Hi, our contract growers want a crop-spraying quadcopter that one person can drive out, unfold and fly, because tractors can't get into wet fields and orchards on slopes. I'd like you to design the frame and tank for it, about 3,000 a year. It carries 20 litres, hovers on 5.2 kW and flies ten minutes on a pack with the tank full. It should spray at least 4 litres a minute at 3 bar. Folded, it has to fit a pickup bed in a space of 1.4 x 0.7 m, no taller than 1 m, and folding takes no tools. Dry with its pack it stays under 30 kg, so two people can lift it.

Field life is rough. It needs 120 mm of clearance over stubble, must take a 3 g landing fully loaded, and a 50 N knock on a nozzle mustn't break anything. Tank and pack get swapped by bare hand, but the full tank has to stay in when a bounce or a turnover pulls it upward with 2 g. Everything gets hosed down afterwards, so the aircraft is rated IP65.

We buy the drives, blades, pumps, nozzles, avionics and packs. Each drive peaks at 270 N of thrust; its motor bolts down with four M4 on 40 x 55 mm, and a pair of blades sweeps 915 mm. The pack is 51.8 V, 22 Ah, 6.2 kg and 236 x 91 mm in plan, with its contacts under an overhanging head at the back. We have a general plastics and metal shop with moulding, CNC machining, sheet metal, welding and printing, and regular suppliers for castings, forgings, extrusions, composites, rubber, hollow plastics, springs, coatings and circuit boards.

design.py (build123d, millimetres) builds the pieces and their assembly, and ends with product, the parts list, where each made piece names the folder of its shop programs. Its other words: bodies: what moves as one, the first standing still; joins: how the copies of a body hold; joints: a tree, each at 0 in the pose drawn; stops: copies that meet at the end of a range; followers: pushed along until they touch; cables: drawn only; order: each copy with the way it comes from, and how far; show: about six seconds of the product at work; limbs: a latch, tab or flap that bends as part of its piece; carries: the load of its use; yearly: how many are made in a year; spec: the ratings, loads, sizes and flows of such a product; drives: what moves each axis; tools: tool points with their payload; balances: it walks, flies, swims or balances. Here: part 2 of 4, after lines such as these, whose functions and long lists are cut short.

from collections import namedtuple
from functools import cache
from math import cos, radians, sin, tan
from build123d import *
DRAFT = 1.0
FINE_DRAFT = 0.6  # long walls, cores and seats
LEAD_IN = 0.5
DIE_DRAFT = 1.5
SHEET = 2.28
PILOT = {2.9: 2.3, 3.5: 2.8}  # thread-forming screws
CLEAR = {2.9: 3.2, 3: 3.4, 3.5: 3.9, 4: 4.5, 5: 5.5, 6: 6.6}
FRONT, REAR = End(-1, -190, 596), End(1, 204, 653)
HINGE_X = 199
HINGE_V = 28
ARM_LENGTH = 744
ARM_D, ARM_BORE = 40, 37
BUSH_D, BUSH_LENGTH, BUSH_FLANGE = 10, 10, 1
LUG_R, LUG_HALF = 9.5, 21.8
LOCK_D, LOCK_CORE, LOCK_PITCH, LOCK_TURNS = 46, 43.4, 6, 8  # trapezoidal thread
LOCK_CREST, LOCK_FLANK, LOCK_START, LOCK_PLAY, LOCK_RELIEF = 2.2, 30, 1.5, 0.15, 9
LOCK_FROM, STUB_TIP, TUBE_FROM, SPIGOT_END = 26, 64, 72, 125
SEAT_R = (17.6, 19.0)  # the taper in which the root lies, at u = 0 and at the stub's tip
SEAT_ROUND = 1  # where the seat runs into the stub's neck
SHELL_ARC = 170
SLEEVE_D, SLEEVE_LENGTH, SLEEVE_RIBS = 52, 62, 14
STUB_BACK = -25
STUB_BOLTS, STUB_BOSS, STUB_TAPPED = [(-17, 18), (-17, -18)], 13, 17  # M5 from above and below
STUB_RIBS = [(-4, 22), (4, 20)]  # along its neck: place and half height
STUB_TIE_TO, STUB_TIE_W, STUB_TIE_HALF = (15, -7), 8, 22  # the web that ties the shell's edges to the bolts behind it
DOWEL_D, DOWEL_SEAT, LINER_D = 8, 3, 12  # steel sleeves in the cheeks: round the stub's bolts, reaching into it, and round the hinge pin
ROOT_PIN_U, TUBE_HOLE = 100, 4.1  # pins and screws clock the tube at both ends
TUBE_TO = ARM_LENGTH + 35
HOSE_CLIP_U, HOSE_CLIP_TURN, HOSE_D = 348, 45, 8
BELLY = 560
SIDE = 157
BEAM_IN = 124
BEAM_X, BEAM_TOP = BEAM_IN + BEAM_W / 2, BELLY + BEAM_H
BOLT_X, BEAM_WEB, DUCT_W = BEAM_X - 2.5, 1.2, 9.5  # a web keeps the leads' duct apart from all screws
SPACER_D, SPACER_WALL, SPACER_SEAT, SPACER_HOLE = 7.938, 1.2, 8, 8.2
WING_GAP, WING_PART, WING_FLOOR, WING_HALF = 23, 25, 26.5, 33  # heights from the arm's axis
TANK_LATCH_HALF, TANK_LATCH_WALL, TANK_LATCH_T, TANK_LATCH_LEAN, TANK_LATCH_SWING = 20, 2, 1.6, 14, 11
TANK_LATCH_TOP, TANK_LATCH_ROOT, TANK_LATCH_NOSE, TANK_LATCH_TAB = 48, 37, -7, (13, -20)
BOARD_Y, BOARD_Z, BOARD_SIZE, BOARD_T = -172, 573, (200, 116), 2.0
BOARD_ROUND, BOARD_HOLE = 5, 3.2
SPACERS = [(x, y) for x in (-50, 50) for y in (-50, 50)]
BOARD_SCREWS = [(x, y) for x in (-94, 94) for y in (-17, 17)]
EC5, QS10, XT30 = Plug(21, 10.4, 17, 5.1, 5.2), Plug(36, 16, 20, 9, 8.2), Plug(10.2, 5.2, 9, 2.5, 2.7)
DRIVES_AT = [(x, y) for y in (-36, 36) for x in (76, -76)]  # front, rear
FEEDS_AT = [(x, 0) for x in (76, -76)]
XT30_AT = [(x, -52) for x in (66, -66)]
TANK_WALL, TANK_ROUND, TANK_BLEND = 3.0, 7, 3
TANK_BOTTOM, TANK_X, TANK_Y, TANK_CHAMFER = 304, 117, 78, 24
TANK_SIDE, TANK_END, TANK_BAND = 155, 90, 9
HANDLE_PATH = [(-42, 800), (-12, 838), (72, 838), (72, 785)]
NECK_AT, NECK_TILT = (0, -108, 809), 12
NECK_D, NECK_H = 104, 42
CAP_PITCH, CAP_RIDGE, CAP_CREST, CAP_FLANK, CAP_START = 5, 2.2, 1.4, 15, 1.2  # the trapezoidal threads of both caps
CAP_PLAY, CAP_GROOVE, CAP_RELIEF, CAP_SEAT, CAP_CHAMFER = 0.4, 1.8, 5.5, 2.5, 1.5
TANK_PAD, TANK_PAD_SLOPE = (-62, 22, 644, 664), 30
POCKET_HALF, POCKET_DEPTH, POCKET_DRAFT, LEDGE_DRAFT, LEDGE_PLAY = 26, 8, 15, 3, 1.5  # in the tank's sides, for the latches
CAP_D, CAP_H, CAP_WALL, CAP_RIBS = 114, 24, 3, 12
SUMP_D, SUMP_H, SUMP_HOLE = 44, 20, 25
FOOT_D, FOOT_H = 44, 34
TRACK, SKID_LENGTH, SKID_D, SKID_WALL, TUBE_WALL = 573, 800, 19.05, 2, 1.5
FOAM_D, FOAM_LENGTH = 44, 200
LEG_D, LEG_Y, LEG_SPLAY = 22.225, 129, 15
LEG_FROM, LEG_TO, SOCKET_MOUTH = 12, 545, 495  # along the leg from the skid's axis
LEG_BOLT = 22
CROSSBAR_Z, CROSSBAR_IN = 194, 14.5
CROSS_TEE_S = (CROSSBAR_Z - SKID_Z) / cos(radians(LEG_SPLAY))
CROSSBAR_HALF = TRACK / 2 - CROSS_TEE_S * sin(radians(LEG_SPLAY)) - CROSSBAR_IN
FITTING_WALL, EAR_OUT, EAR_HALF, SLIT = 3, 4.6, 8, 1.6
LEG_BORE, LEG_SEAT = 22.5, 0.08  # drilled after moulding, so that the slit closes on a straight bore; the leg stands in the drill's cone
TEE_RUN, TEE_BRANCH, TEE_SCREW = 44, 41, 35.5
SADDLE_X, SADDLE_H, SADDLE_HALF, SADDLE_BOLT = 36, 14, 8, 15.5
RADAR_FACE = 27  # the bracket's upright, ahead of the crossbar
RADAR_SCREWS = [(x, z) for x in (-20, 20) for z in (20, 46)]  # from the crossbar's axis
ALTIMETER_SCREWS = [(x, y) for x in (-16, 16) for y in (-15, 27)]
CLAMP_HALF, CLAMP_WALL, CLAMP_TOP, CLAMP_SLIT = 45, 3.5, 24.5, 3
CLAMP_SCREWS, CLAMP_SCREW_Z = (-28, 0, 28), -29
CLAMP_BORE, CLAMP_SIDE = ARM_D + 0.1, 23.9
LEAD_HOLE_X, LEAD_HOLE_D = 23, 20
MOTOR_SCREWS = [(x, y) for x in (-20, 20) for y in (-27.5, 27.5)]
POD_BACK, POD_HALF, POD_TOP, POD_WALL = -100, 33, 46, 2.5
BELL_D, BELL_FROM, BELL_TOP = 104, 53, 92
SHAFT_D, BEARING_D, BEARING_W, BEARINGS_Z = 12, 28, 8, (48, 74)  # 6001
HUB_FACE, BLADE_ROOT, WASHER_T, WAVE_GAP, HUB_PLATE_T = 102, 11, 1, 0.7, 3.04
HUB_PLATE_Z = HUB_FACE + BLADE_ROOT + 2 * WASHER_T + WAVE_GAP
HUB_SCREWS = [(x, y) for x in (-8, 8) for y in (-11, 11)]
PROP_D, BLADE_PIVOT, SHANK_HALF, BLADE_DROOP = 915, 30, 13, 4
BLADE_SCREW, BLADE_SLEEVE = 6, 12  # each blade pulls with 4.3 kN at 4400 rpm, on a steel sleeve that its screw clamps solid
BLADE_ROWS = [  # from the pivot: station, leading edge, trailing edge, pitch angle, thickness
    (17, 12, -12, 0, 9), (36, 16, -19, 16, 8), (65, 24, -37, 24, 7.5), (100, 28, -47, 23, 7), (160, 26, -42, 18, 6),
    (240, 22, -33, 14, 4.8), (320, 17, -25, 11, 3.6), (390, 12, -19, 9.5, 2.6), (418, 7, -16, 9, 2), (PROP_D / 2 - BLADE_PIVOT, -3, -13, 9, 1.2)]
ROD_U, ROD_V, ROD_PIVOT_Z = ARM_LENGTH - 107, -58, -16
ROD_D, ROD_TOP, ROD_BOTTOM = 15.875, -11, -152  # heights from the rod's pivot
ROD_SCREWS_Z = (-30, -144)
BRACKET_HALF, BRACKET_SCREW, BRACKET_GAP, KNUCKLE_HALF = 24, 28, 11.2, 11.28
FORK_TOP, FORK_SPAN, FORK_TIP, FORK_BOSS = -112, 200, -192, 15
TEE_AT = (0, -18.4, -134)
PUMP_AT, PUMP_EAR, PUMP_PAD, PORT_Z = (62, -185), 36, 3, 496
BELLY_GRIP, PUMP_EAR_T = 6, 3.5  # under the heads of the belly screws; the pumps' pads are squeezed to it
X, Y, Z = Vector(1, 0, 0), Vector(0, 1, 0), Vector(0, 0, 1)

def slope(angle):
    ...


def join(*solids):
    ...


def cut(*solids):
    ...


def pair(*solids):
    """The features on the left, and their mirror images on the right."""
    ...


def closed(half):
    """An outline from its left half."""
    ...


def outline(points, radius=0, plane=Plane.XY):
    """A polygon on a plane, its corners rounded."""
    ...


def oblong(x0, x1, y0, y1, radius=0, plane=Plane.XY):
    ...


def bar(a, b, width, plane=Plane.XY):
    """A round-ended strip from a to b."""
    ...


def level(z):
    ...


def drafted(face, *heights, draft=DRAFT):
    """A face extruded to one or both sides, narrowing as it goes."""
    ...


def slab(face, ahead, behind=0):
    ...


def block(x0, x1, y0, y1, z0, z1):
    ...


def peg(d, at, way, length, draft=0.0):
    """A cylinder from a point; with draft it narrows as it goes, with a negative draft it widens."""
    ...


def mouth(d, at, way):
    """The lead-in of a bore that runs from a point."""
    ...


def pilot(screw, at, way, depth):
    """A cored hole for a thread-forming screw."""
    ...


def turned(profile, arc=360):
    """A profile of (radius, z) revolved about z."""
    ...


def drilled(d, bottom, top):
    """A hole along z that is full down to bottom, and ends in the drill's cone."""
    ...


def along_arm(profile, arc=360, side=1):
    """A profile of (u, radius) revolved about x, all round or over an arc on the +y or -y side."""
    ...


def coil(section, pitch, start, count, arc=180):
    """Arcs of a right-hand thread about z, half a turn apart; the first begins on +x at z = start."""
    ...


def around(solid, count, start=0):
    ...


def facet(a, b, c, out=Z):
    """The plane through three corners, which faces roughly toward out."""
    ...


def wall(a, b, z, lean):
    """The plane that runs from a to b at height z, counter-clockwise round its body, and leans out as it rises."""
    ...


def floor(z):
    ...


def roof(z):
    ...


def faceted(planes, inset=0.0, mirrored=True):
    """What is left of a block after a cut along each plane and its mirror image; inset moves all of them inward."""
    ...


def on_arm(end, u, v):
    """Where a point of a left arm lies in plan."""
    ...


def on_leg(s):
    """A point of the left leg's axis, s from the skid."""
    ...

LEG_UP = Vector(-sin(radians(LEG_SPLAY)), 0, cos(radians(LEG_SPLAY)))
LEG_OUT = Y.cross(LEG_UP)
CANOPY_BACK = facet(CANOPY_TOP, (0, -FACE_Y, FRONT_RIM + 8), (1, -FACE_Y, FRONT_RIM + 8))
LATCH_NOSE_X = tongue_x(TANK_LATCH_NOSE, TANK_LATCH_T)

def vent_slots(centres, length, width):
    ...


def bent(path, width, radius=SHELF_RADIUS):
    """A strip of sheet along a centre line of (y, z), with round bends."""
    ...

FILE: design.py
@cache
def make_board():
    with BuildPart() as p:
        with BuildSketch():
            RectangleRounded(*BOARD_SIZE, BOARD_ROUND)
            with Locations(*SPACERS, *BOARD_SCREWS):
                Circle(BOARD_HOLE / 2, mode=Mode.SUBTRACT)
            for plug, spots, way in ((EC5, DRIVES_AT, Y), (QS10, FEEDS_AT, Y), (XT30, XT30_AT, X)):
                with Locations(*spots), Locations(way * plug.pole, way * -plug.pole):
                    Circle(plug.hole / 2, mode=Mode.SUBTRACT)
        extrude(amount=BOARD_T)
    return p.part


@cache
def make_deck():
    with BuildPart() as p:
        with BuildSketch():
            RectangleRounded(114, 114, 8)
            add(vent_slots([(0, 14)], 70, 10), mode=Mode.SUBTRACT)
            with Locations(*SPACERS):
                Circle(CLEAR[3] / 2, mode=Mode.SUBTRACT)
        extrude(amount=SHEET)
    return p.part


DAMPER, DAMPER_RIM, DAMPER_ROUND = (70, 44, 4), 12, 4
PUMP_FLANGE = (22, 2 * PUMP_EAR + 14, 5)


@cache
def make_damper():
    with BuildPart() as p:
        with BuildSketch():
            RectangleRounded(*DAMPER[:2], DAMPER_ROUND)
            RectangleRounded(*(side - 2 * DAMPER_RIM for side in DAMPER[:2]), DAMPER_ROUND, mode=Mode.SUBTRACT)
        extrude(amount=DAMPER[2])
    return p.part


@cache
def make_pump_pad():
    with BuildPart() as p:
        with BuildSketch():
            RectangleRounded(*PUMP_FLANGE)
            with Locations((0, PUMP_EAR), (0, -PUMP_EAR)):
                Circle(2, mode=Mode.SUBTRACT)
        extrude(amount=PUMP_PAD)
    return p.part


# ---------------------------------------------------------------- tank

NECK = Pos(*NECK_AT) * Rot(NECK_TILT, 0, 0)
SUMP_END = TANK_BOTTOM - SUMP_H


def cap_thread(d, out, crest, start, count):
    """Half turns of the thread on a neck of diameter d, which stands out so far; the first begins on +y at z = start."""
    r, root = d / 2, crest / 2 + (out + 0.4) * slope(CAP_FLANK)
    section = outline([(r - 0.4, -root), (r + out, -crest / 2), (r + out, crest / 2), (r - 0.4, root)], 0, Plane.XZ)
    return [arc.rotate(Axis.Z, 90) for arc in coil(section, CAP_PITCH, start, count)]


def neck_thread(d, rim, cap_height, count):
    return cap_thread(d, CAP_RIDGE, CAP_CREST, rim + SEAL_T + CAP_WALL - cap_height + CAP_START, count)


def sided(point, normal):
    """A face of the tank that crosses its parting, with draft to each side."""
    return Vector(point), (Vector(normal).normalized() + X * slope(1.2)).normalized()


def softened(planes, inset, radius, mirrored=True):
    """A faceted body with all its edges rounded."""
    return faceted(planes, inset + radius, mirrored).offset_3d([], radius, kind=Kind.ARC).solid()


def tank_planes():
    """The planes of the lower body, its band and haunch, the shoulders, the crown and a flank's scoop."""
    x, y, c = TANK_X, TANK_Y, TANK_CHAMFER
    lower = [wall((x, -1), (x, 1), 0, 0), wall((x - c, -y), (x, c - y), 0, 0), wall((x, y - c), (x - c, y), 0, 0),
             sided((0, -y - 2, 0), -Y), sided((0, y + 2, 0), Y), sided((0, 0, TANK_BOTTOM - 2), -Z), sided((0, 0, 680), Z)]
    side, flank = wall((TANK_SIDE, -1), (TANK_SIDE, 1), 0, 0), facet((TANK_SIDE, 0, 672), (TANK_SIDE, 1, 672), (101, 0, 787))
    shoulders = [side, flank, sided((0, TANK_END + 1.5, 0), Y), sided((0, -TANK_END - 1.5, 0), -Y), sided((BEAM_IN + 2, 0, BEAM_TOP), -Z), facet((0, 0, 803), (0, 1, 803), (100, 0, 787))]
    crown = [facet((0, -176, 796), (103, -153, 776), (0, -18, 829)), wall((0, -178), (105, -154), 780, -8), facet((105, -154, 776), (TANK_SIDE, -TANK_END, 672), (98, -146, 792), X),
             side, flank, sided(CANOPY_BACK[0] + CANOPY_BACK[1] * 1.5, -CANOPY_BACK[1]), sided((0, -18, 829), Y + Z), sided((0, 50, 0), Y), sided((0, 0, 640), -Z)]
    foot = BEAM_TOP - 4.5
    haunch = [*((Vector(at.X, at.Y, foot), (out - Z).normalized()) for at, out in lower[:5]), floor(foot - 12), roof(foot + 30), wall((140, -1), (140, 1), 0, 0), sided((0, -y - 8, 0), -Y), sided((0, y + 8, 0), Y)]
    scoop = [(flank[0] - flank[1] * 12, -flank[1]), facet((146, 0, 694), (146, 1, 694), (166, 0, 685), -Z), wall((0, -48), (150, -88), 740, 0), wall((1, 130), (0, 130), 0, 0), roof(850), wall((200, -1), (200, 1), 0, 0)]
    band = [wall((16, -y - TANK_BAND), (30, -y), 0, 0), wall((30, y), (16, y + TANK_BAND), 0, 0), wall((40, -1), (40, 1), 0, 0),
            sided((0, -y - TANK_BAND, 0), -Y), sided((0, y + TANK_BAND, 0), Y),
            *(sided((0, s * y, z), (0, s, up)) for s in (1, -1) for z, up in ((TANK_BOTTOM + 8, -1), (foot - 8, 1))), floor(TANK_BOTTOM + 1), roof(630)]
    return lower, band, haunch, shoulders, crown, scoop


def pocket_planes():
    # A latch's pocket behind the left beam: floor, ledge, sides, and a ramp that follows the tongue
    x, ledge = TANK_X - POCKET_DEPTH, Vector(BEAM_IN + LATCH_NOSE_X, 0, BELLY + TANK_LATCH_NOSE - LEDGE_PLAY)
    return [(Vector(x, 0, 0), -X), (Vector(BEAM_X, 0, 0), X), (ledge, (-Z - X * slope(LEDGE_DRAFT)).normalized()),
            *((Vector(x, s * POCKET_HALF, 0), (Y * s - X * slope(POCKET_DRAFT)).normalized()) for s in (1, -1)),
            (Vector(x, 0, BELLY), (Z * slope(TANK_LATCH_LEAN) - X).normalized()), roof(BEAM_TOP - 10)]


def blend(p, radius):
    """Rounds the sharp edges that the last feature left."""
    fillet(p.edges(Select.NEW), radius)


@cache
def tank_body(inset=0.0):
    """The tank's outside, or with an inset the liquid's room."""
    lower, band, haunch, shoulders, crown, scoop = tank_planes()
    r, hollow, rim = TANK_ROUND, TANK_BLEND + inset, TANK_ROUND - inset
    path = Wire.make_polygon([(0, y, z) for y, z in HANDLE_PATH], close=False)
    path = path.fillet_2d(18, path.vertices().sort_by(Axis.Z)[-2:])
    with BuildPart() as p:
        join(*(softened(planes, inset, rim) for planes in (lower, band, haunch, shoulders, crown)))
        cut(*pair(softened(scoop, -inset, r + inset, mirrored=False)))
        blend(p, rim - 1.5)
        join(Solid.sweep(oblong(inset - 13, 13 - inset, inset - 10, 10 - inset, rim + 1, Plane(path @ 0, x_dir=X, z_dir=path % 0)), path))
        blend(p, hollow)
        join(NECK * peg(NECK_D - 2 * inset, (0, 0, NECK_H + inset), -Z, NECK_H + 25, -0.3), peg(SUMP_D - 2 * inset, (0, 0, SUMP_END + inset), Z, SUMP_H + 10, -0.3))
        blend(p, hollow)
        cut(*pair(softened(pocket_planes(), -inset, hollow, mirrored=False)))
        if not inset:
            blend(p, TANK_BLEND)
        (y0, y1, z0, z1), less = TANK_PAD, inset * slope(TANK_PAD_SLOPE / 2)
        join(*pair(drafted(oblong(y0 + less, y1 - less, z0 + less, z1 - less, 8 - less, Plane.YZ.offset(TANK_SIDE - inset - 0.5)), 3, draft=90 - TANK_PAD_SLOPE)))
        if inset:
            fillet(p.faces().sort_by(Axis.Z)[0].edges(), 1.5)
        else:
            join(*(NECK * k for k in neck_thread(NECK_D, NECK_H, CAP_H, 4)), *(Rot(180, 0, 0) * k for k in neck_thread(SUMP_D, -SUMP_END, OUTLET_H, 3)))
    return p.part.solid()


@cache
def make_tank():
    with BuildPart() as p:
        join(tank_body())
        cut(tank_body(TANK_WALL), peg(SUMP_HOLE, (0, 0, TANK_BOTTOM - SUMP_H - 1), Z, 6))
    return p.part


@cache
def make_tank_foot():
    """Welded to the tank's bottom, which is z = 0."""
    r = FOOT_D / 2
    with BuildPart() as p:
        join(turned([(r - 2.5, 0), (r, 0), (r - 1, 2 - FOOT_H), (r - 3, -FOOT_H), (0, -FOOT_H), (0, 2.5 - FOOT_H), (r - 4, 2.5 - FOOT_H), (r - 3.4, 3.2 - FOOT_H)]))
    return p.part


SEAL_T, SEAL_FREE = 2, 3  # closed-cell EPDM foam, so that a hand shuts the caps: squeezed, and as cut
CAP_Z = NECK_H + SEAL_T + CAP_WALL - CAP_H


CAP_LIFT = (CAP_GROOVE - CAP_CREST) / 2 + CAP_PLAY * slope(CAP_FLANK) - 0.02  # the seal lifts a cap until its thread bears


def screw_cap(d, outer, height, ribs):
    """A ribbed cap for a neck of diameter d as it leaves the mould, with its mouth at z = 0."""
    r, R = d / 2 + CAP_PLAY - 0.1, outer / 2
    with BuildPart() as p:
        join(turned([(r + (height - CAP_WALL) * slope(FINE_DRAFT), CAP_CHAMFER), (r + CAP_RIDGE + 0.2, 0), (R, 0), (R - 0.4, height - 2), (R - 2.4, height),
                     (0, height), (0, height - CAP_WALL), (r, height - CAP_WALL)]))
        width = 1.5 * R / ribs * 2
        join(*around(drafted(oblong(R - 2, R + 1, -width / 2, width / 2, 1), height - 3), ribs, 180 / ribs))
    return p.part


def cap_grooves(d, height):
    # The thread and its relief are cut on the lathe, since no core unscrews here
    out, top = CAP_RIDGE + CAP_PLAY, height - CAP_WALL - CAP_SEAT
    turns = cap_thread(d, out, CAP_GROOVE, CAP_START + CAP_LIFT - CAP_PITCH, int(2 * (top - CAP_START + 4) / CAP_PITCH))
    return [turned([(d / 2, top), (d / 2 + out + 0.1, top), (d / 2 + out + 0.1, top - CAP_RELIEF), (d / 2, top - CAP_RELIEF - CAP_CHAMFER)]), *turns]


VENT_D, VENT_TOP, VENT_LENGTH = 10, CAP_H + 4, 9  # M10 x 1


@cache
def cap_moulding():
    """The boss in its middle takes the breather, and the strap's eye outside."""
    with BuildPart() as p:
        join(screw_cap(NECK_D, CAP_D - 1, CAP_H, CAP_RIBS))
        join(turned([(0, VENT_TOP - VENT_LENGTH), (7.7, VENT_TOP - VENT_LENGTH), (8, CAP_H - 1), (7.7, VENT_TOP), (0, VENT_TOP)]))
        cut(peg(8.8, (0, 0, VENT_TOP - VENT_LENGTH), Z, VENT_LENGTH, DRAFT))
        cut(turned([(43, CAP_H + 1), (43.6, CAP_H - 0.6), (45, CAP_H - 0.6), (45.6, CAP_H + 1)]))
        cut(*around(drafted(bar((19, 0), (41, 0), 1.4, level(CAP_H - 0.6)), 1, draft=-20), 3, 90))
    return p.part


@cache
def make_cap():
    with BuildPart() as p:
        join(cap_moulding())
        cut(peg(VENT_D, (0, 0, VENT_TOP), -Z, VENT_LENGTH))
        for groove in cap_grooves(NECK_D, CAP_H):
            cut(groove)
    return p.part


CAP_SEAL, SUMP_SEAL = (NECK_D + 1.2, NECK_D - 12), (SUMP_D + 1.2, SUMP_HOLE + 3)  # a little wider than the caps' bores


def flat_seal(d, bore):
    with BuildPart() as p:
        with BuildSketch():
            Circle(d / 2)
            Circle(bore / 2, mode=Mode.SUBTRACT)
        extrude(amount=SEAL_FREE)
    return p.part


@cache
def make_cap_seal():
    return flat_seal(*CAP_SEAL)


@cache
def make_sump_seal():
    return flat_seal(*SUMP_SEAL)


@cache
def make_strap():
    """Ties the cap's boss to a ring that turns loosely on the neck; in the cap's coordinates."""
    r, top, front = NECK_D / 2 + 0.8, CAP_H, -CAP_D / 2 - 2
    with BuildPart() as p:
        join(turned([(r, -7), (r + 3, -7), (r + 3, -2), (r, -2)]))
        cut(block(-6.2, 6.2, -r - 5, -r + 3, -8, 0))
        join(block(-11, 11, front - 3, front, -7, -2), *pair(block(6.2, 11, front - 1, -r - 0.3, -7, -2)))
        join(slab(outline([(front - 3, -3), (front - 3, top - 3), (front + 3, top + 3), (-12, top + 3), (-12, top), (front + 4, top), (front, top - 4), (front, -3)], 0, Plane.YZ), 6, -6))
        join(turned([(7.6, top), (16, top), (15, top + 4), (7.6, top + 4)]))
    return p.part


OUTLET_H, COUPLING_D, COUPLING_H, BARB_Z = 19, 14, 7, 37  # M14 x 1.5
O_RING, O_RING_GROOVE = (15, 2), 1.5


@cache
def outlet_moulding():
    """The sump's cap; the coupling passes through it, and the strainer is the coupling's nut."""
    with BuildPart() as p:
        join(screw_cap(SUMP_D, SUMP_D + 9.4, OUTLET_H, 10))
        cut(peg(COUPLING_D + 0.3, (0, 0, OUTLET_H), -Z, CAP_WALL, -DRAFT))
    return p.part


@cache
def make_outlet():
    with BuildPart() as p:
        join(outlet_moulding())
        for groove in cap_grooves(SUMP_D, OUTLET_H):
            cut(groove)
    return p.part


# ---------------------------------------------------------------- arm

LOCK = Plane((LOCK_FROM, 0, 0), x_dir=Y, z_dir=X).location  # the sleeve's mouth


def lock_section(play=0.0):
    """The lock thread's ridge, or with play the groove that it runs in."""
    R, half, deep = LOCK_D / 2 + play, LOCK_CREST / 2 + 2 * play / 3, (LOCK_D - LOCK_CORE) / 2 + 0.4
    return outline([(R, -half), (R, half), (R - deep, half + deep * slope(LOCK_FLANK)), (R - deep, -half - deep * slope(LOCK_FLANK))], 0, Plane.XZ)


def lock_ridges(side):
    """The arcs of the thread that lie on the root's half shell (1) or the stub's (-1)."""
    arcs = coil(lock_section(), LOCK_PITCH, LOCK_START - LOCK_PITCH * SHELL_ARC / 720 + LOCK_PITCH / 120, 13, SHELL_ARC - 6)
    return [LOCK * arc.rotate(Axis.Z, 3 - SHELL_ARC / 2) for arc in arcs[side < 0::2]]


def seat_r(u):
    return SEAT_R[0] + (SEAT_R[1] - SEAT_R[0]) * u / STUB_TIP


def stub_core():
    """The cable bore, the tapered seat and all beyond the tip."""
    core = along_arm([(STUB_BACK - 1, 0), (STUB_BACK - 1, 11.5), (-10, 12.3), (0, 14.8), (0, seat_r(0)), (STUB_TIP, seat_r(STUB_TIP)), (STUB_TIP, 30), (200, 30), (200, 0)])
    return core.fillet(SEAT_ROUND, [e for e in core.edges().filter_by(GeomType.CIRCLE) if abs(e.radius - seat_r(0)) < 0.01])


def stub_top(u, v):
    """The stub is a slight wedge, like the gap in the wing."""
    return WING_GAP + (on_arm(FRONT, u, v)[0] - HINGE_X) * slope(FINE_DRAFT) - 0.02


@cache
def stub_body():
    """Machined from a forging and screwed between a wing's cheeks; its half shell carries half of the lock's thread."""
    R, bolt_u = LOCK_CORE / 2, STUB_BOLTS[0][0]
    with BuildPart() as p:
        join(along_arm([(STUB_BACK, 0), (STUB_BACK, 12), (STUB_BACK + 0.5, 15), (-11, 16.2), (-4, seat_r(0) + 0.2), (-0.1, seat_r(0) + 0.2), (0.3, 16), (0.3, 0)]))
        join(along_arm([(-9, 14), (-1, R + 0.8), (LOCK_FROM - 3, R + 0.8), (LOCK_FROM - 1, R), (STUB_TIP + 1, R - 0.1), (STUB_TIP + 1, 14)], SHELL_ARC, -1), *lock_ridges(-1))
        join(*(peg(STUB_BOSS, (u, v, 0), Z * up, 24, DRAFT) for u, v in STUB_BOLTS for up in (1, -1)))
        join(drafted(oblong(bolt_u, 2, STUB_BOLTS[1][1] - STUB_BOSS / 2 - 0.1, -12, 1), 1.5, -1.5, draft=DIE_DRAFT))
        join(drafted(bar(*STUB_BOLTS, 4.6), 18.5, -18.5, draft=DIE_DRAFT))
        join(*(drafted(bar((bolt_u - 0.5, v), (-2.8 if v > 0 else 0, v), 4.8), high, -high, draft=DIE_DRAFT) for v, high in STUB_RIBS))
        join(drafted(bar(STUB_BOLTS[1], STUB_TIE_TO, STUB_TIE_W), STUB_TIE_HALF, -STUB_TIE_HALF, draft=DIE_DRAFT))
        for up in (1, -1):
            point, normal = facet(*((u, v, up * stub_top(u, v)) for u, v in ((0, 0), (10, 0), (0, 10))))
            split(bisect_by=Plane(point, z_dir=normal * up), keep=Keep.BOTTOM)
        cut(stub_core())
    return p.part


@cache
def make_stub():
    with BuildPart() as p:
        join(stub_body())
        for u, v in STUB_BOLTS:
            cut(peg(4.2, (u, v, -25), Z, 50), *(peg(5, (u, v, up * (WING_GAP - STUB_TAPPED)), Z * up, 25) for up in (1, -1)))
            cut(*(Pos(u, v) * turn * drilled(DOWEL_D + 0.1, WING_GAP - DOWEL_SEAT, WING_GAP + 2) for turn in (Pos(), Rot(180, 0, 0))))
    return p.part


ROOT_MOUTH, ROOT_WAIST = 15.5, 14.2


def root_cores():
    """The root's bore, which widens from the collar to both ends."""
    return (along_arm([(-200, 0), (-200, 18), (0.3, 18), (0.3, ROOT_MOUTH), (TUBE_FROM, ROOT_WAIST), (TUBE_FROM, 0)]),
            along_arm([(TUBE_FROM, 0), (TUBE_FROM, ROOT_WAIST), (SPIGOT_END, 16.2), (SPIGOT_END, 25), (300, 25), (300, 0)]))


@cache
def root_casting():
    """Bonded and pinned into the tube; it carries the hinge lug and the other half of the lock's thread."""
    R, spigot, pin = LOCK_CORE / 2, ARM_BORE / 2 - 0.1, (0, HINGE_V)
    with BuildPart() as p:
        join(along_arm([(0.3, 0), (0.3, 16.9), (1, seat_r(1) - 0.05), (STUB_TIP + 0.5, seat_r(STUB_TIP) - 0.05), (STUB_TIP + 1, R), (TUBE_FROM - 0.2, R), (TUBE_FROM, spigot),
                        (SPIGOT_END - 1, spigot), (SPIGOT_END, spigot - 0.6), (SPIGOT_END, 0)]))
        join(along_arm([(LOCK_FROM - 7, 17), (LOCK_FROM - 3, R + 0.1), (STUB_TIP + 6, R), (STUB_TIP + 6, 17)], SHELL_ARC), *lock_ridges(1))
        join(*(peg(2 * LUG_R, (*pin, 0), Z * up, LUG_HALF, DRAFT) for up in (1, -1)))
        join(drafted(bar((4, 10), (4, HINGE_V - 4), 5), 14.5, -14.5, draft=DIE_DRAFT), drafted(bar((5, HINGE_V + 3), (22, 11), 5), 14, -14, draft=DIE_DRAFT),
             drafted(outline([(4, 14), (20, 14), (5, HINGE_V)]), 2, -2))
        cut(*root_cores())
        for up in (1, -1):
            cut(peg(BUSH_D - 2, (*pin, 0), Z * up, LUG_HALF, -DIE_DRAFT), mouth(BUSH_D, (*pin, up * LUG_HALF), Z * -up))
    return p.part


@cache
def make_root():
    with BuildPart() as p:
        join(root_casting())
        with Locations((0, HINGE_V)):
            Hole(BUSH_D / 2)
        cut(peg(TUBE_HOLE, (ROOT_PIN_U, -ARM_D / 2, 0), Y, ARM_D))
    return p.part


SLEEVE_SHOULDER = TUBE_FROM - LOCK_FROM - 0.1


@cache
def sleeve_blank():
    """As it leaves the mould; its mouth is at z = 0."""
    r, R = LOCK_CORE / 2, SLEEVE_D / 2
    with BuildPart() as p:
        with BuildSketch(Plane.XZ):
            Polygon((r, 0), (R, 0), (R - 0.6, SLEEVE_SHOULDER + 2), (22.6, SLEEVE_LENGTH), (20.5, SLEEVE_LENGTH), (20.25, SLEEVE_SHOULDER), (r - 0.5, SLEEVE_SHOULDER), align=None)
        revolve(axis=Axis.Z)
        join(*around(drafted(oblong(R - 2, R + 1.4, -2.6, 2.6, 1), SLEEVE_SHOULDER - 4, draft=FINE_DRAFT), SLEEVE_RIBS))
    return p.part


@cache
def make_sleeve():
    with BuildPart() as p:
        join(sleeve_blank())
        cut(peg(LOCK_CORE + 2 * LOCK_PLAY, (0, 0, 0), Z, SLEEVE_SHOULDER), peg(LOCK_D + 4 * LOCK_PLAY, (0, 0, SLEEVE_SHOULDER), -Z, LOCK_RELIEF))
        cut(*coil(lock_section(LOCK_PLAY), LOCK_PITCH, LOCK_START - LOCK_PITCH, 15))
    return p.part


@cache
def tube(d, wall, start, end):
    with BuildPart() as p:
        with BuildSketch(level(start)):
            Circle(d / 2)
            Circle(d / 2 - wall, mode=Mode.SUBTRACT)
        extrude(amount=end - start)
    return p.part


HOSE_EYE, HOSE_STALK = 38, 3

@cache
def make_hose_clip():
    """A soft ring stretched round the arm, with an eye for the hose on a stalk toward +x."""
    r, eye = ARM_D / 2, HOSE_D / 2 + 0.3
    with BuildPart() as p:
        for up in (1, -1):
            join(peg(2 * r + 4.4, (0, 0, 0), Z * up, 5, DRAFT), peg(2 * eye + 4, (HOSE_EYE, 0, 0), Z * up, 5, DRAFT))
        join(drafted(oblong(r, HOSE_EYE, -HOSE_STALK / 2, HOSE_STALK / 2), 5, -5))
        for up in (1, -1):
            cut(peg(2 * r - 1, (0, 0, 0), Z * up, 5, -FINE_DRAFT), peg(2 * eye, (HOSE_EYE, 0, 0), Z * up, 5, -DRAFT))
        cut(drafted(oblong(HOSE_EYE, HOSE_EYE + 10, -2.6, 2.6), 5, -5, draft=-DRAFT))
    return p.part


@cache
def clamp_section():
    """The motor clamp's extruded section, in (y, z); it is slit afterwards."""
    r = ARM_D / 2
    with BuildSketch() as s:
        Circle(r + CLAMP_WALL)
        Polygon(*closed([(16, 12), (21, CLAMP_TOP - 3.5), (POD_HALF - 1, CLAMP_TOP - 3.5), (POD_HALF - 1, CLAMP_TOP)]), align=None)
        with Locations((0, CLAMP_SCREW_Z + 3)):
            RectangleRounded(14, 18, 2)
        RectangleRounded(2 * CLAMP_SIDE, 10, 0.5)
        Circle(CLAMP_BORE / 2, mode=Mode.SUBTRACT)
    return s.sketch.face()


@cache
def make_motor_clamp():
    with BuildPart() as p:
        extrude(Plane.YZ * clamp_section(), amount=CLAMP_HALF, both=True)
        cut(block(-CLAMP_HALF, CLAMP_HALF, -CLAMP_SLIT / 2, CLAMP_SLIT / 2, -40, 0))
        cut(*(peg(CLEAR[4], (x, 8, CLAMP_SCREW_Z), -Y, 8) for x in CLAMP_SCREWS), *(peg(4, (x, 0, CLAMP_SCREW_Z), -Y, 8) for x in CLAMP_SCREWS))
        cut(*(peg(CLEAR[4], (*s, CLAMP_TOP), -Z, 4) for s in MOTOR_SCREWS), peg(LEAD_HOLE_D, (LEAD_HOLE_X, 0, CLAMP_TOP), -Z, 12))
        cut(peg(4, (0, -CLAMP_SIDE, 0), Y, 2 * CLAMP_SIDE))
    return p.part


PHASE_HOLE = (-26, 0)


def pod_plan(inset):
    h, nose = POD_HALF - inset, CLAMP_HALF - inset
    return outline([(POD_BACK + inset, 6 - h), (-40, -h), (30, -h), (nose, 14 - h - 0.4 * inset), (nose, h - 14 + 0.4 * inset), (30, h), (-40, h), (POD_BACK + inset, h - 6)], 5 - inset, level(CLAMP_TOP))


def pod_tower(inset):
    return oblong(POD_BACK + 2 + inset, -72 - inset, inset - 23, 23 - inset, 5 - inset, level(POD_TOP - 4))


def pod_room():
    return [drafted(pod_plan(POD_WALL), POD_TOP - CLAMP_TOP - POD_WALL, draft=2.5), drafted(pod_tower(POD_WALL), 20 - POD_WALL, draft=3)]


def pod_holes():
    """For the motor's screws, its shaft and its leads."""
    return [*(peg(4.4, (*s, POD_TOP), -Z, POD_TOP - CLAMP_TOP, -DIE_DRAFT) for s in MOTOR_SCREWS), peg(20, (0, 0, POD_TOP), -Z, 3, -3), peg(12, (*PHASE_HOLE, POD_TOP), -Z, 3, -3)]


@cache
def make_pod():
    """Holds the potted speed controller and carries the motor."""
    with BuildPart() as p:
        join(drafted(pod_plan(0), POD_TOP - CLAMP_TOP, draft=2))
        join(drafted(pod_tower(0), 20, draft=3))
        fillet(p.faces().sort_by(Axis.Z)[-1].edges(), 2)
        cut(*pod_room())
        join(*(peg(9, (*s, CLAMP_TOP), Z, POD_TOP - CLAMP_TOP - 1, -2) & drafted(pod_plan(1), 30, draft=2) for s in MOTOR_SCREWS))
        cut(*pod_holes())
    return p.part


@cache
def make_lens():
    """Its flange lies on z = 0; the spigot goes into the motor clamp."""
    r = ARM_D / 2 - 0.05
    with BuildPart() as p:
        with BuildSketch(Plane.XZ):
            Polygon((r - 2.2, -7), (r - 0.15, -7), (r, 0), (23.5, 0), (23.4, 3), (21.2, 3.4), (20.6, 13), (15, 18), (12, 18), (11, 20), (0, 21),
                    (0, 18.4), (9.5, 17.6), (10.5, 15.6), (14, 15.6), (r - 2.6, 12), align=None)
        revolve(axis=Axis.Z)
        join(*around(drafted(oblong(19.5, 23, -1.2, 1.2, 0.5, level(2)), 10, draft=2), 8, 22.5))
        join(drafted(oblong(-9, 9, -36, -21, 3), 3))
        cut(*(drafted(oblong(x - 2.5, x + 2.5, -33, -26, 1), 3, draft=-2) for x in (-3.7, 3.7)))
    return p.part


HUB_BASE = HUB_FACE - 4.5
POST_HALF = BLADE_PIVOT - SHANK_HALF


@cache
def hub_casting():
    """The blades lie on its arms, along y, and fold against its post."""
    with BuildPart() as p:
        join(drafted(bar((0, -BLADE_PIVOT), (0, BLADE_PIVOT), 30, level(HUB_BASE)), HUB_FACE - HUB_BASE, draft=3))
        join(drafted(oblong(-14, 14, -POST_HALF, POST_HALF, 3, level(HUB_BASE)), HUB_PLATE_Z - HUB_BASE, BELL_TOP - HUB_BASE, draft=DIE_DRAFT))
        cut(peg(SHAFT_D + 0.1, (0, 0, HUB_BASE), -Z, HUB_BASE - BELL_TOP, -2), drafted(bar((-4.5, 0), (4.5, 0), 12.1, level(HUB_BASE)), 20, draft=-2),
            drafted(bar((0, -11), (0, 11), 6, level(HUB_BASE)), 20, draft=-2),
            *(peg(4.3, (*s, HUB_BASE), Z * up, 20, -2) for s in HUB_SCREWS for up in (1, -1)))
        cut(*(peg(BLADE_SCREW - 1, (0, y, HUB_BASE), Z, HUB_FACE - HUB_BASE, -3) for y in (-BLADE_PIVOT, BLADE_PIVOT)))
    return p.part


@cache
def make_hub():
    with BuildPart() as p:
        join(hub_casting())
        with Locations((0, BLADE_PIVOT, HUB_FACE), (0, -BLADE_PIVOT, HUB_FACE)):
            Hole(BLADE_SCREW / 2 + 0.05)
    return p.part


@cache
def make_hub_plate():
    with BuildPart() as p:
        with BuildSketch():
            SlotCenterToCenter(2 * BLADE_PIVOT, 28, rotation=90)
            with Locations((0, BLADE_PIVOT), (0, -BLADE_PIVOT)):
                Circle(BLADE_SCREW / 2 + 0.1, mode=Mode.SUBTRACT)
            with Locations(*HUB_SCREWS):
                Circle(CLEAR[4] / 2, mode=Mode.SUBTRACT)
            Circle(5, mode=Mode.SUBTRACT)
        extrude(amount=HUB_PLATE_T)
    return p.part


# ---------------------------------------------------------------- nozzle rod and fork

def half_ring(r, half, flange, bolt):
    """Half a pipe clamp along x, above z = 0, with a screw boss on each side."""
    with BuildPart() as p:
        join(along_arm([(-half, r), (half, r), (half - 0.3, r + FITTING_WALL), (0.3 - half, r + FITTING_WALL)]) & block(-half, half, -50, 50, 0, 50))
        join(drafted(oblong(0.3 - half, half - 0.3, -bolt - 4.6, bolt + 4.6, 3), flange, draft=2))
        cut(peg(2 * r, (-half - 1, 0, 0), X, 2 * half + 2))
    return p.part


SPLIT = 0.4  # each half of a clamp stands so far off the middle


@cache
def make_rod_cap():
    with BuildPart() as p:
        join(half_ring(ARM_D / 2, BRACKET_HALF, 3.6, BRACKET_SCREW))
        cut(block(-50, 50, -50, 50, -1, SPLIT), *(peg(CLEAR[3.5], (0, s * BRACKET_SCREW, 0), Z, 4) for s in (1, -1)))
    return p.part


BRACKET_EAR = 3.6
EAR_FACE = BRACKET_GAP + BRACKET_EAR + (ROD_PIVOT_Z + 2) * slope(FINE_DRAFT)
SOCKET_R = ROD_D / 2 + FITTING_WALL


@cache
def make_rod_bracket():
    """Under the arm; its ears carry the rod's pivot, its roof and its web are the two stops."""
    tip, inner = ROD_V - 15, BRACKET_GAP
    roof_z, web_y = ROD_PIVOT_Z + SOCKET_R, ROD_V + SOCKET_R
    with BuildPart() as p:
        join(half_ring(ARM_D / 2, BRACKET_HALF, 3.6, BRACKET_SCREW).rotate(Axis.X, 180))
        join(drafted(oblong(-inner - BRACKET_EAR, inner + BRACKET_EAR, tip, -15, 2), -32, draft=FINE_DRAFT))
        cut(block(-30, 30, -46, 0, -40, -32), slab(outline([(tip - 1, -12), (ROD_V - 6, -27), (web_y - 4, -32), (web_y - 4, -40), (tip - 1, -40)], 0, Plane.YZ), 30, -30),
            slab(outline([(web_y + 4, -32), (-14, -17), (-14, -40), (web_y + 4, -40)], 0, Plane.YZ), 30, -30))
        cut(drafted(oblong(-inner, inner, tip - 2, web_y, 0, level(roof_z)), -30, draft=-FINE_DRAFT),
            drafted(oblong(-inner, inner, web_y + 3, -12, 1, level(-3.6)), -30, draft=-FINE_DRAFT) - peg(ARM_D + 2 * FITTING_WALL, (-30, 0, 0), X, 60))
        cut(drafted(oblong(1 - inner, inner - 1, tip + 3, web_y, 1), -2))
        join(*(peg(7.4, (0, s * BRACKET_SCREW, -1), -Z, 10, DRAFT) for s in (1, -1)))
        cut(peg(ARM_D, (-30, 0, 0), X, 60), block(-50, 50, -90, 50, -SPLIT, 1))
        cut(*(pilot(3.5, (0, s * BRACKET_SCREW, 0), -Z, 12) for s in (1, -1)), peg(5.2, (-20, ROD_V, ROD_PIVOT_Z), X, 40))
    return p.part


KNUCKLE_MOUTH = -48


def rod_bore(bottom, way, length):
    return peg(ROD_D + 0.2, (0, 0, bottom), way, length, -FINE_DRAFT)


@cache
def make_knuckle():
    """The top of a nozzle rod; it swings about x."""
    with BuildPart() as p:
        join(turned([(0, -5), (5, -5), (SOCKET_R, ROD_TOP + 1), (SOCKET_R, KNUCKLE_MOUTH), (0, KNUCKLE_MOUTH)]))
        join(*(peg(13.5, (0, 0, 0), X * s, KNUCKLE_HALF, DRAFT) for s in (1, -1)), peg(8, (0, 0, ROD_SCREWS_Z[0]), X, SOCKET_R + 0.6, DRAFT))
        join(drafted(oblong(0.5 - SOCKET_R, SOCKET_R - 0.5, ROD_TOP - 1, -4, 0, Plane.XZ), 2.5, -2.5))  # web across the neck
        cut(rod_bore(ROD_TOP, -Z, 40), peg(9, (0, 0, ROD_TOP), Z, 4.5, 20))
        cut(*(peg(5.1, (0, 0, 0), X * s, 12, -FINE_DRAFT) for s in (1, -1)), peg(CLEAR[2.9], (5, 0, ROD_SCREWS_Z[0]), X, 8))
    return p.part


@cache
def make_rod():
    with BuildPart() as p:
        join(tube(ROD_D, TUBE_WALL, ROD_BOTTOM, ROD_TOP))
        cut(peg(PILOT[2.9], (-10, 0, ROD_SCREWS_Z[0]), X, 20), peg(PILOT[2.9], (0, -10, ROD_SCREWS_Z[1]), Y, 20))
    return p.part


FORK_UNDER = [(0, -161), (14, -161), (55, -170), (FORK_SPAN / 2 - 12, -184), (FORK_SPAN / 2 - 11, FORK_TIP)]
FORK_OVER = [(FORK_SPAN / 2, -177.5), (58, -156), (14, -143), (0, -143)]
FORK_HALF, NOZZLE_D, NOZZLE_STEM = 8, 14, 18.5  # M14 x 1


@cache
def fork_channel():
    half, tip = FORK_HALF - 2.6, FORK_SPAN / 2
    ceiling = slab(outline([(0, -200), (tip, -200), *((x, z - 3) for x, z in FORK_OVER)], 0, Plane.XZ), 20, -20)
    return (drafted(oblong(10.4, tip - 6, -half, half, 1, level(FORK_TIP)), 60) & ceiling) - peg(NOZZLE_D + 5, (tip, 0, FORK_TIP), Z, 30, -DRAFT)


@cache
def fork_moulding():
    """Two channel arms, open below, on a socket for the rod."""
    half, tip = FORK_HALF, FORK_SPAN / 2
    with BuildPart() as p:
        arms = slab(outline(closed([*FORK_UNDER[1:], (tip, FORK_TIP), *FORK_OVER[:-1]]), 0, Plane.XZ), 20, -20)
        join(arms & drafted(oblong(-tip - 2, tip + 2, -half, half, 0, level(FORK_TIP)), 60))
        join(peg(2 * SOCKET_R + 1.4, (0, 0, FORK_UNDER[0][1]), Z, FORK_TOP - FORK_UNDER[0][1], FINE_DRAFT), *pair(peg(NOZZLE_D + 6, (tip, 0, FORK_TIP), Z, FORK_BOSS, DRAFT)))
        cut(*pair(fork_channel()))
        cut(rod_bore(ROD_BOTTOM, Z, 50), peg(ROD_D - 3, (0, 0, ROD_BOTTOM), -Z, 10, -10), *pair(peg(NOZZLE_D - 1.4, (tip, 0, FORK_TIP), Z, 25, DRAFT)))
    return p.part


@cache
def make_fork():
    with BuildPart() as p:
        join(fork_moulding())
        cut(*pair(peg(NOZZLE_D, (FORK_SPAN / 2, 0, FORK_TIP), Z, 25)), peg(CLEAR[2.9], (0, -5, ROD_SCREWS_Z[1]), -Y, 10))
    return p.part


# ---------------------------------------------------------------- landing gear

def split_socket(d, bottom, top, ears, screws_at):
    """A slit socket along z with ears for screws along y: what is added, its core, and the screw holes."""
    r = d / 2
    spots = [(s * (r + EAR_OUT), z) for s in ears for z in screws_at]
    lugs = [drafted(bar((x * 0.5, z), (x, z), 9, Plane.XZ), EAR_HALF, -EAR_HALF) for x, z in spots]
    depth = top - min(screws_at) + 12
    slit = drafted(oblong(-25 if -1 in ears else 0, 25, -SLIT / 2 - 0.2, SLIT / 2 + 0.2, 0, level(top + 1)), -depth, draft=FINE_DRAFT)
    core = [peg(LEG_BORE - 0.1, (0, 0, top + 1), -Z, top - bottom + 1, FINE_DRAFT), slit]
    holes = [h for x, z in spots for h in (peg(CLEAR[2.9], (x, 0, z), Y, 9), peg(PILOT[2.9], (x, 0, z), -Y, 9))]
    return lugs, core, holes


def leg_bore(bottom, top):
    return drilled(LEG_BORE, bottom + LEG_SEAT, top + 1) + mouth(LEG_BORE, (0, 0, top), -Z)


def tee_body(run, branch, angle, bottom):
    """One tube runs through along x and is pinned by a screw; the other ends between two clamping ears."""
    turn, R, B = Rot(0, 90 - angle, 0), run / 2 + FITTING_WALL, branch / 2 + FITTING_WALL
    lugs, _, _ = split_socket(branch, bottom, TEE_BRANCH, (1, -1), [TEE_SCREW])
    with BuildPart() as p:
        join(along_arm([(-TEE_RUN / 2, 0), (-TEE_RUN / 2, R - 0.6), (0.6 - TEE_RUN / 2, R), (TEE_RUN / 2 - 0.6, R), (TEE_RUN / 2, R - 0.6), (TEE_RUN / 2, 0)]))
        join(turn * turned([(0, 0), (min(R, B) - 1, 0), (B, bottom), (B + 0.2, TEE_BRANCH), (0, TEE_BRANCH)]), *(turn * k for k in lugs), peg(8.5, (0, 0, 0), Y, R + 0.8, DRAFT))
    return p.part


def tee_holes(run, branch, angle, bottom):
    _, _, holes = split_socket(branch, bottom, TEE_BRANCH, (1, -1), [TEE_SCREW])
    return [*(Rot(0, 90 - angle, 0) * h for h in holes), peg(CLEAR[3.5], (0, 5, 0), Y, 12)]


def skid_tee_cores():
    """Both ends of the skid's bore, then the leg's socket, its slit and its drain."""
    _, core, _ = split_socket(LEG_D, LEG_FROM, TEE_BRANCH, (1, -1), [TEE_SCREW])
    ends = [peg(SKID_D + 0.2, (0, 0, 0), X * s, TEE_RUN / 2 + 1, -FINE_DRAFT) + mouth(SKID_D + 0.6, X * (s * TEE_RUN / 2), X * -s) for s in (1, -1)]
    return [*ends, *core, peg(SKID_D - 2.5, (0, 0, LEG_FROM), -Z, LEG_FROM - 3, DRAFT)]


SKID_TEE, CROSS_TEE = (SKID_D, LEG_D, 90, LEG_FROM), (LEG_D, SKID_D, 90 - LEG_SPLAY, CROSSBAR_IN)


@cache
def skid_tee_moulding():
    with BuildPart() as p:
        join(tee_body(*SKID_TEE))
        cut(*skid_tee_cores(), *tee_holes(*SKID_TEE))
    return p.part


@cache
def make_skid_tee():
    with BuildPart() as p:
        join(skid_tee_moulding())
        cut(leg_bore(LEG_FROM, TEE_BRANCH))
    return p.part


@cache
def make_cross_tee(side):
    # One of two shells, since a mould's slides can't cross at this angle
    run, branch, angle, bottom = CROSS_TEE
    with BuildPart() as p:
        join(tee_body(*CROSS_TEE), peg(8.5, (0, 0, 0), -Y, run / 2 + FITTING_WALL + 0.8, DRAFT))
        cut(peg(run, (-TEE_RUN, 0, 0), X, 2 * TEE_RUN), *(Rot(0, 90 - angle, 0) * peg(d, (0, 0, z), Z, TEE_BRANCH) for d, z in ((branch, bottom), (branch - 2, 0))))
        cut(*tee_holes(*CROSS_TEE), peg(CLEAR[3.5], (0, -5, 0), -Y, 12))
        split(bisect_by=Plane((0, side * SPLIT, 0), z_dir=Y * side))
    return p.part


SOCKET_FLANGE, SOCKET_DEPTH = 4, LEG_TO - SOCKET_MOUTH
SOCKET_SCREWS = (SOCKET_DEPTH - 6, SOCKET_DEPTH - 22)
SOCKET = Plane(on_leg(LEG_TO), x_dir=LEG_OUT, z_dir=-LEG_UP).location


def socket_core():
    _, core, _ = split_socket(LEG_D, 0, SOCKET_DEPTH, (1,), SOCKET_SCREWS)
    return [SOCKET * c for c in (*core, peg(LEG_D - 2, (0, 0, 0), -Z, 18, DRAFT))]


@cache
def leg_socket_moulding():
    """Drawn under the left beam, at y = 0."""
    lugs, _, holes = split_socket(LEG_D, 0, SOCKET_DEPTH, (1,), SOCKET_SCREWS)
    x0, x1, half = BEAM_IN - 0.5, SIDE + 2, LEG_BOLT + 8
    with BuildPart() as p:
        join(SOCKET * peg(LEG_D + 2 * FITTING_WALL + 0.6, (0, 0, -20), Z, SOCKET_DEPTH + 20), *(SOCKET * k for k in lugs))
        join(drafted(oblong(x0, x1, BELLY - SOCKET_FLANGE - 0.2, BELLY + 5, 1, Plane.XZ), half, -half, draft=FINE_DRAFT))
        for x in (125.5, 151):
            gusset = drafted(oblong(x - 1.6, x + 1.6, BELLY - 26, BELLY, 0, Plane.XZ), half, -half, draft=FINE_DRAFT)
            join(gusset & slab(outline([(-half + 1, BELLY), (-half + 1, BELLY - 4), (0, BELLY - (9 if x < BEAM_X else 25)), (half - 1, BELLY - 4), (half - 1, BELLY)], 0, Plane.YZ), 200))
        cut(block(100, 200, -50, 50, BELLY, BELLY + 30), *socket_core())
        cut(*(SOCKET * h for h in holes))
    return p.part


@cache
def make_leg_socket():
    with BuildPart() as p:
        join(leg_socket_moulding())
        spots = [(BOLT_X, s * LEG_BOLT, BELLY) for s in (1, -1)]
        cut(*(peg(SPACER_HOLE, at, -Z, 5) + mouth(SPACER_HOLE, at, -Z) for at in spots), SOCKET * leg_bore(0, SOCKET_DEPTH))
    return p.part


def pinned_tube(d, thickness, start, end, holes):
    with BuildPart() as p:
        join(tube(d, thickness, start, end))
        cut(*(peg(PILOT[3.5], (0, -d, z), Y, 2 * d) for z in holes))
    return p.part


@cache
def make_leg():
    return pinned_tube(LEG_D, TUBE_WALL, LEG_FROM, LEG_TO, [CROSS_TEE_S])


@cache
def make_skid():
    return pinned_tube(SKID_D, SKID_WALL, -SKID_LENGTH / 2, SKID_LENGTH / 2, [-LEG_Y, LEG_Y])


@cache
def make_crossbar():
    return tube(SKID_D, TUBE_WALL, -CROSSBAR_HALF, CROSSBAR_HALF)


@cache
def make_foam():
    with BuildPart() as p:
        join(tube(FOAM_D, (FOAM_D - SKID_D) / 2 + 0.3, 0, FOAM_LENGTH))
        fillet(p.edges().filter_by(GeomType.CIRCLE).sort_by(SortBy.RADIUS)[-2:], 5)
    return p.part


@cache
def make_saddle():
    """Half a radar clamp, above the crossbar."""
    with BuildPart() as p:
        join(half_ring(SKID_D / 2, SADDLE_HALF, 3.4, SADDLE_BOLT))
        join(*(peg(9, (0, s * SADDLE_BOLT, 0), Z, SADDLE_H, DRAFT) for s in (1, -1)), drafted(bar((0, -SADDLE_BOLT), (0, SADDLE_BOLT), 3), SADDLE_H - 0.5))
        cut(peg(SKID_D, (-10, 0, 0), X, 20), block(-20, 20, -30, 30, -1, SPLIT), *(peg(CLEAR[3], (0, s * SADDLE_BOLT, 0), Z, SADDLE_H, -FINE_DRAFT) for s in (1, -1)))
    return p.part


RADAR_PATH = [(36, -SADDLE_H - SHEET / 2), (-RADAR_FACE - SHEET / 2, -SADDLE_H - SHEET / 2), (-RADAR_FACE - SHEET / 2, 54)]
RADAR_BRACKET_W, RADAR_UPRIGHT_W = 2 * SADDLE_X + 14, 56
SADDLE_BOLTS = [(x, y) for x in (SADDLE_X, -SADDLE_X) for y in (-SADDLE_BOLT, SADDLE_BOLT)]


@cache
def make_radar_bracket():
    """The crossbar runs along x through the origin."""
    with BuildPart() as p:
        join(bent(RADAR_PATH, RADAR_BRACKET_W))
        cut(*pair(block(RADAR_UPRIGHT_W / 2, 60, -40, -20, 0, 60)))
        cut(*(peg(CLEAR[3], (x, -20, z), -Y, 20) for x, z in RADAR_SCREWS), *(peg(CLEAR[3], (*s, -10), -Z, 10) for s in [*SADDLE_BOLTS, *ALTIMETER_SCREWS]))
    return p.part


# ---------------------------------------------------------------- bought units

def boxed(x0, x1, y0, y1, z0, z1, radius, edge=0.0):
    with BuildPart() as p:
        join(slab(oblong(x0, x1, y0, y1, radius, level(z0)), z1 - z0))
        if edge:
            chamfer([e for f in p.faces().filter_by(Axis.Z) for e in f.edges()], edge)
    return p.part.solid()


@cache
def make_arm_tube():
    """Cut, chamfered and drilled in one jig; the notch for the leads looks to -x, which is up."""
    with BuildPart() as p:
        join(tube(ARM_D, (ARM_D - ARM_BORE) / 2, TUBE_FROM, TUBE_TO))
        chamfer(p.edges().filter_by(GeomType.CIRCLE).group_by(SortBy.RADIUS)[-1], LEAD_IN)
        cut(*(peg(TUBE_HOLE, (0, -ARM_D, u), Y, 2 * ARM_D) for u in (ROOT_PIN_U, ARM_LENGTH)))
        cut(slab(bar((0, ARM_LENGTH + LEAD_HOLE_X), (0, TUBE_TO), LEAD_HOLE_D, Plane.YZ), -ARM_D))
    return p.part


@cache
def make_motor_base():
    with BuildPart() as p:
        join(turned([(11, POD_TOP + 0.5), (17, POD_TOP + 0.5), (17, POD_TOP), (40, POD_TOP), (50, BELL_FROM - 3), (50, BELL_FROM - 1), (17, BELL_FROM - 1), (17, 82),
                     (BEARING_D / 2, 82), (BEARING_D / 2, BEARINGS_Z[1]), (12, BEARINGS_Z[1]), (12, BEARINGS_Z[0] + BEARING_W), (BEARING_D / 2, BEARINGS_Z[0] + BEARING_W), (BEARING_D / 2, POD_TOP + 0.5)][1:]))
        cut(*around(block(41, 48, -3, 3, POD_TOP, BELL_FROM), 24), peg(12, (*PHASE_HOLE, POD_TOP), Z, 8), *(peg(4, (*s, POD_TOP), Z, 8) for s in MOTOR_SCREWS))
    return p.part


@cache
def make_stator():
    """96 x 20, 36 wound teeth."""
    with BuildPart() as p:
        join(turned([(17, 58), (20, 58), (20, 66), (33, 66), (33, 55), (45.5, 55), (45.5, 58), (48, 58), (48, 78), (45.5, 78), (45.5, 81), (33, 81), (33, 70), (20, 70), (20, 78), (17, 78)]))
        cut(*around(block(37, 50, -0.6, 0.6, 50, 85), 36), *around(peg(11, (26.5, 0, 60), Z, 20), 6))
    return p.part


@cache
def make_magnets():
    with BuildPart() as p:
        join(turned([(48.5, 57.5), (50.5, 57.5), (50.5, 78.5), (48.5, 78.5)]))
    return p.part


@cache
def make_bell():
    R = BELL_D / 2
    with BuildPart() as p:
        join(turned([(50.5, BELL_FROM), (R, BELL_FROM), (R, 79), (R - 0.6, 79.4), (R, 79.8), (R, 84), (R - 2, 86), (23, 87.6), (20, BELL_TOP), (SHAFT_D / 2, BELL_TOP),
                     (SHAFT_D / 2, 82), (8.4, 82), (8.4, 83.5), (19, 83.5), (22, 85), (49, 83.5), (50.5, 82)]))
        cut(*around(block(47, 53, -4, 4, 80.5, 82.6), 20), *(peg(4, (*s, BELL_TOP), -Z, 9) for s in HUB_SCREWS))
    return p.part


@cache
def make_motor_shaft():
    r = SHAFT_D / 2
    with BuildPart() as p:
        join(turned([(0, 45), (r, 45), (r, 47), (8.4, 47), (8.4, BEARINGS_Z[0]), (r, BEARINGS_Z[0]), (r, HUB_BASE - 1), (r - LEAD_IN, HUB_BASE - 1 + LEAD_IN), (0, HUB_BASE - 1 + LEAD_IN)]))
    return p.part


def ring(bore, outside, height):
    return tube(outside, (outside - bore) / 2, 0, height)


@cache
def make_blade(spin):
    """Along +x from its pivot; spin 1 turns counter-clockwise seen from above."""
    def section(x, lead, trail, pitch, thick):
        chord, way = lead - trail, Vector(0, spin * cos(radians(pitch)), sin(radians(pitch)))
        up = Vector(0, -spin * sin(radians(pitch)), cos(radians(pitch)))
        camber = 0.04 * chord * (pitch > 0)
        at = lambda t, h: Vector(x, 0, -BLADE_DROOP * x / BLADE_ROWS[-1][0]) + way * (lead - t * chord) + up * (h * thick / 2 + camber * 4 * t * (1 - t))
        stations = [(0.05, 0.6), (0.3, 1), (0.65, 0.72)]
        edge = Edge.make_spline([at(1, 0.1), *(at(t, h) for t, h in stations[::-1]), at(0, 0), *(at(t, -h) for t, h in stations), at(1, -0.1)], parameters=[0, 3, 6, 8.5, 9.5, 10.5, 13, 16, 19])
        return Wire([edge, Edge.make_line(at(1, -0.1), at(1, 0.1))])

    with BuildPart() as p:
        join(Solid.make_loft([section(*row) for row in BLADE_ROWS]))
        join(slab(bar((0, 0), (11, 0), 2 * SHANK_HALF), BLADE_ROOT / 2, -BLADE_ROOT / 2))
        Hole(BLADE_SLEEVE / 2 + 0.05)
    return p.part


@cache
def make_esc():
    with BuildPart() as p:
        join(boxed(-95, -36, -22, 22, CLAMP_TOP + 1, POD_TOP - POD_WALL, 3))
    return p.part


@cache
def make_lamp():
    """Lies on the rim of the lens's spigot."""
    with BuildPart() as p:
        join(peg(38, (0, 0, -8.6), Z, 1.6), peg(14, (0, 0, -7), Z, 12, -25))
    return p.part


@cache
def make_nozzle():
    """Its shoulder is z = 0; the anti-drip valve points along +x."""
    with BuildPart() as p:
        join(turned([(0, NOZZLE_STEM), (NOZZLE_D / 2, NOZZLE_STEM), (NOZZLE_D / 2, 0), (9.5, 0), (9.5, -5), (6.5, -6), (6.5, -18), (8.5, -20), (8.5, -42), (10, -43), (10, -48), (8, -48), (8, -60), (0, -60)]))
        join(along_arm([(0, 0), (0, 7), (11, 7), (13, 13), (26, 13), (28, 10), (34, 8), (36, 5), (36, 0)]).moved(Pos(0, 0, -30)))
        join(*(block(14, 25, -1.2, 1.2, 12, 14.5).rotate(Axis.X, a).moved(Pos(0, 0, -30)) for a in range(0, 360, 45)))
        cut(peg(HOSE_D + 0.2, (0, 0, NOZZLE_STEM), -Z, 12), peg(COLLAR_D, (0, 0, NOZZLE_STEM), -Z, 4), peg(4, (0, 0, 10), -Z, 71))
    return p.part


@cache
def make_tip():
    with BuildPart() as p:
        join(turned([(8, -48), (12.5, -48), (12.5, -62), (9.5, -70), (6, -71), (5, -77), (0.8, -77), (2, -60), (8, -60)]))
        join(*(slab(outline([(s * 11, -54), (s * 17, -57), (s * 17, -69), (s * 8, -69)], 0, Plane.YZ), 2, -2) for s in (1, -1)))
    return p.part


TEE_PORT, COLLAR_D = 15, 10.4


@cache
def make_hose_tee():
    """Push-in tee; the inlet points up, the lug lies against +y."""
    with BuildPart() as p:
        join(peg(13, (-TEE_PORT, 0, 0), X, 2 * TEE_PORT), peg(12.8, (0, 0, 0), Z, TEE_PORT), block(-4.5, 4.5, 2, 6.9, -14.5, 0))
        cut(peg(HOSE_D + 0.2, (-TEE_PORT, 0, 0), X, 2 * TEE_PORT), peg(HOSE_D + 0.1, (0, 0, 0), Z, TEE_PORT), peg(CLEAR[2.9], (0, 0, ROD_SCREWS_Z[1] - TEE_AT[2]), Y, 8))
        cut(*(peg(COLLAR_D, port * TEE_PORT, -port, 4) for port in (X, -X, Z)))
    return p.part


@cache
def make_collar():
    r = HOSE_D / 2
    with BuildPart() as p:
        join(turned([(r, -4), (COLLAR_D / 2 - 0.3, -4), (COLLAR_D / 2, -3.5), (COLLAR_D / 2, 0), (7.2, 0), (7.2, 5), (6.2, 6), (r, 6)]))
    return p.part


PUMP_PORTS = [(-12, -43, PORT_Z, -1, 0), (34, -13, PORT_Z, 1, 0), (34, 13, PORT_Z, 1, 0)]  # inlet, two outlets: mouth and direction


PUMP_FOOT, PUMP_NECK = 485, 507
PUMP_SCREWS = [(x, y) for x in (-22, 22) for y in (-22, 22)]


@cache
def make_pump_motor():
    top = BELLY - BELLY_GRIP + PUMP_EAR_T
    with BuildPart() as p:
        join(peg(54, (0, 0, PUMP_NECK), Z, top - PUMP_NECK - 2), boxed(-11, 11, -PUMP_EAR - 7, PUMP_EAR + 7, top - PUMP_EAR_T, top, 5), boxed(-28, 28, -28, 28, PUMP_NECK, PUMP_NECK + 8, 6))
        cut(*(peg(3, (*s, PUMP_NECK), Z, 8) for s in PUMP_SCREWS))
        cut(turned([(0, PUMP_NECK), (4.05, PUMP_NECK), (4.05, 514), (16, 514), (16, 544), (4.05, 544), (4.05, 551), (0, 551)]))
        cut(*(peg(CLEAR[3.5], (0, s * PUMP_EAR, top), -Z, 4) for s in (1, -1)))
    return p.part


@cache
def make_pump_head(side):
    with BuildPart() as p:
        join(boxed(-28, 28, -28, 28, PUMP_FOOT, PUMP_NECK, 6, 1), peg(30, (0, 0, PUMP_FOOT), -Z, 3), peg(14, (0, -20, PORT_Z), -Y, 30))
        join(*(peg(13, (side * x, y, z), X * (-side * dx), 12) for x, y, z, dx, _ in PUMP_PORTS))
        cut(*(peg(HOSE_D + 0.2, (side * x, y, z), X * (-side * dx), PORT_DEPTH) for x, y, z, dx, _ in PUMP_PORTS))
        cut(*(peg(COLLAR_D, (side * x, y, z), X * (-side * dx), 4) for x, y, z, dx, _ in PUMP_PORTS), peg(38, (0, 0, 497), Z, 11), *(peg(CLEAR[3], (*s, PUMP_FOOT), Z, 25) for s in PUMP_SCREWS))
    return p.part


@cache
def make_pump_rotor():
    with BuildPart() as p:
        join(turned([(0, 502), (4, 502), (4, 514.1), (15.5, 514.1), (15.5, 543.9), (4, 543.9), (4, 550), (0, 550)]))
        join(Pos(0, 0, 502) * Rot(6, 0, 0) * peg(35, (0, 0, -2), Z, 4))  # wobble plate
    return p.part


METER_PORT, PORT_DEPTH = 22, 9
LINK_FROM, LINK_TO = METER_PORT - PORT_DEPTH, PUMP_AT[0] + PUMP_PORTS[0][0] + PORT_DEPTH
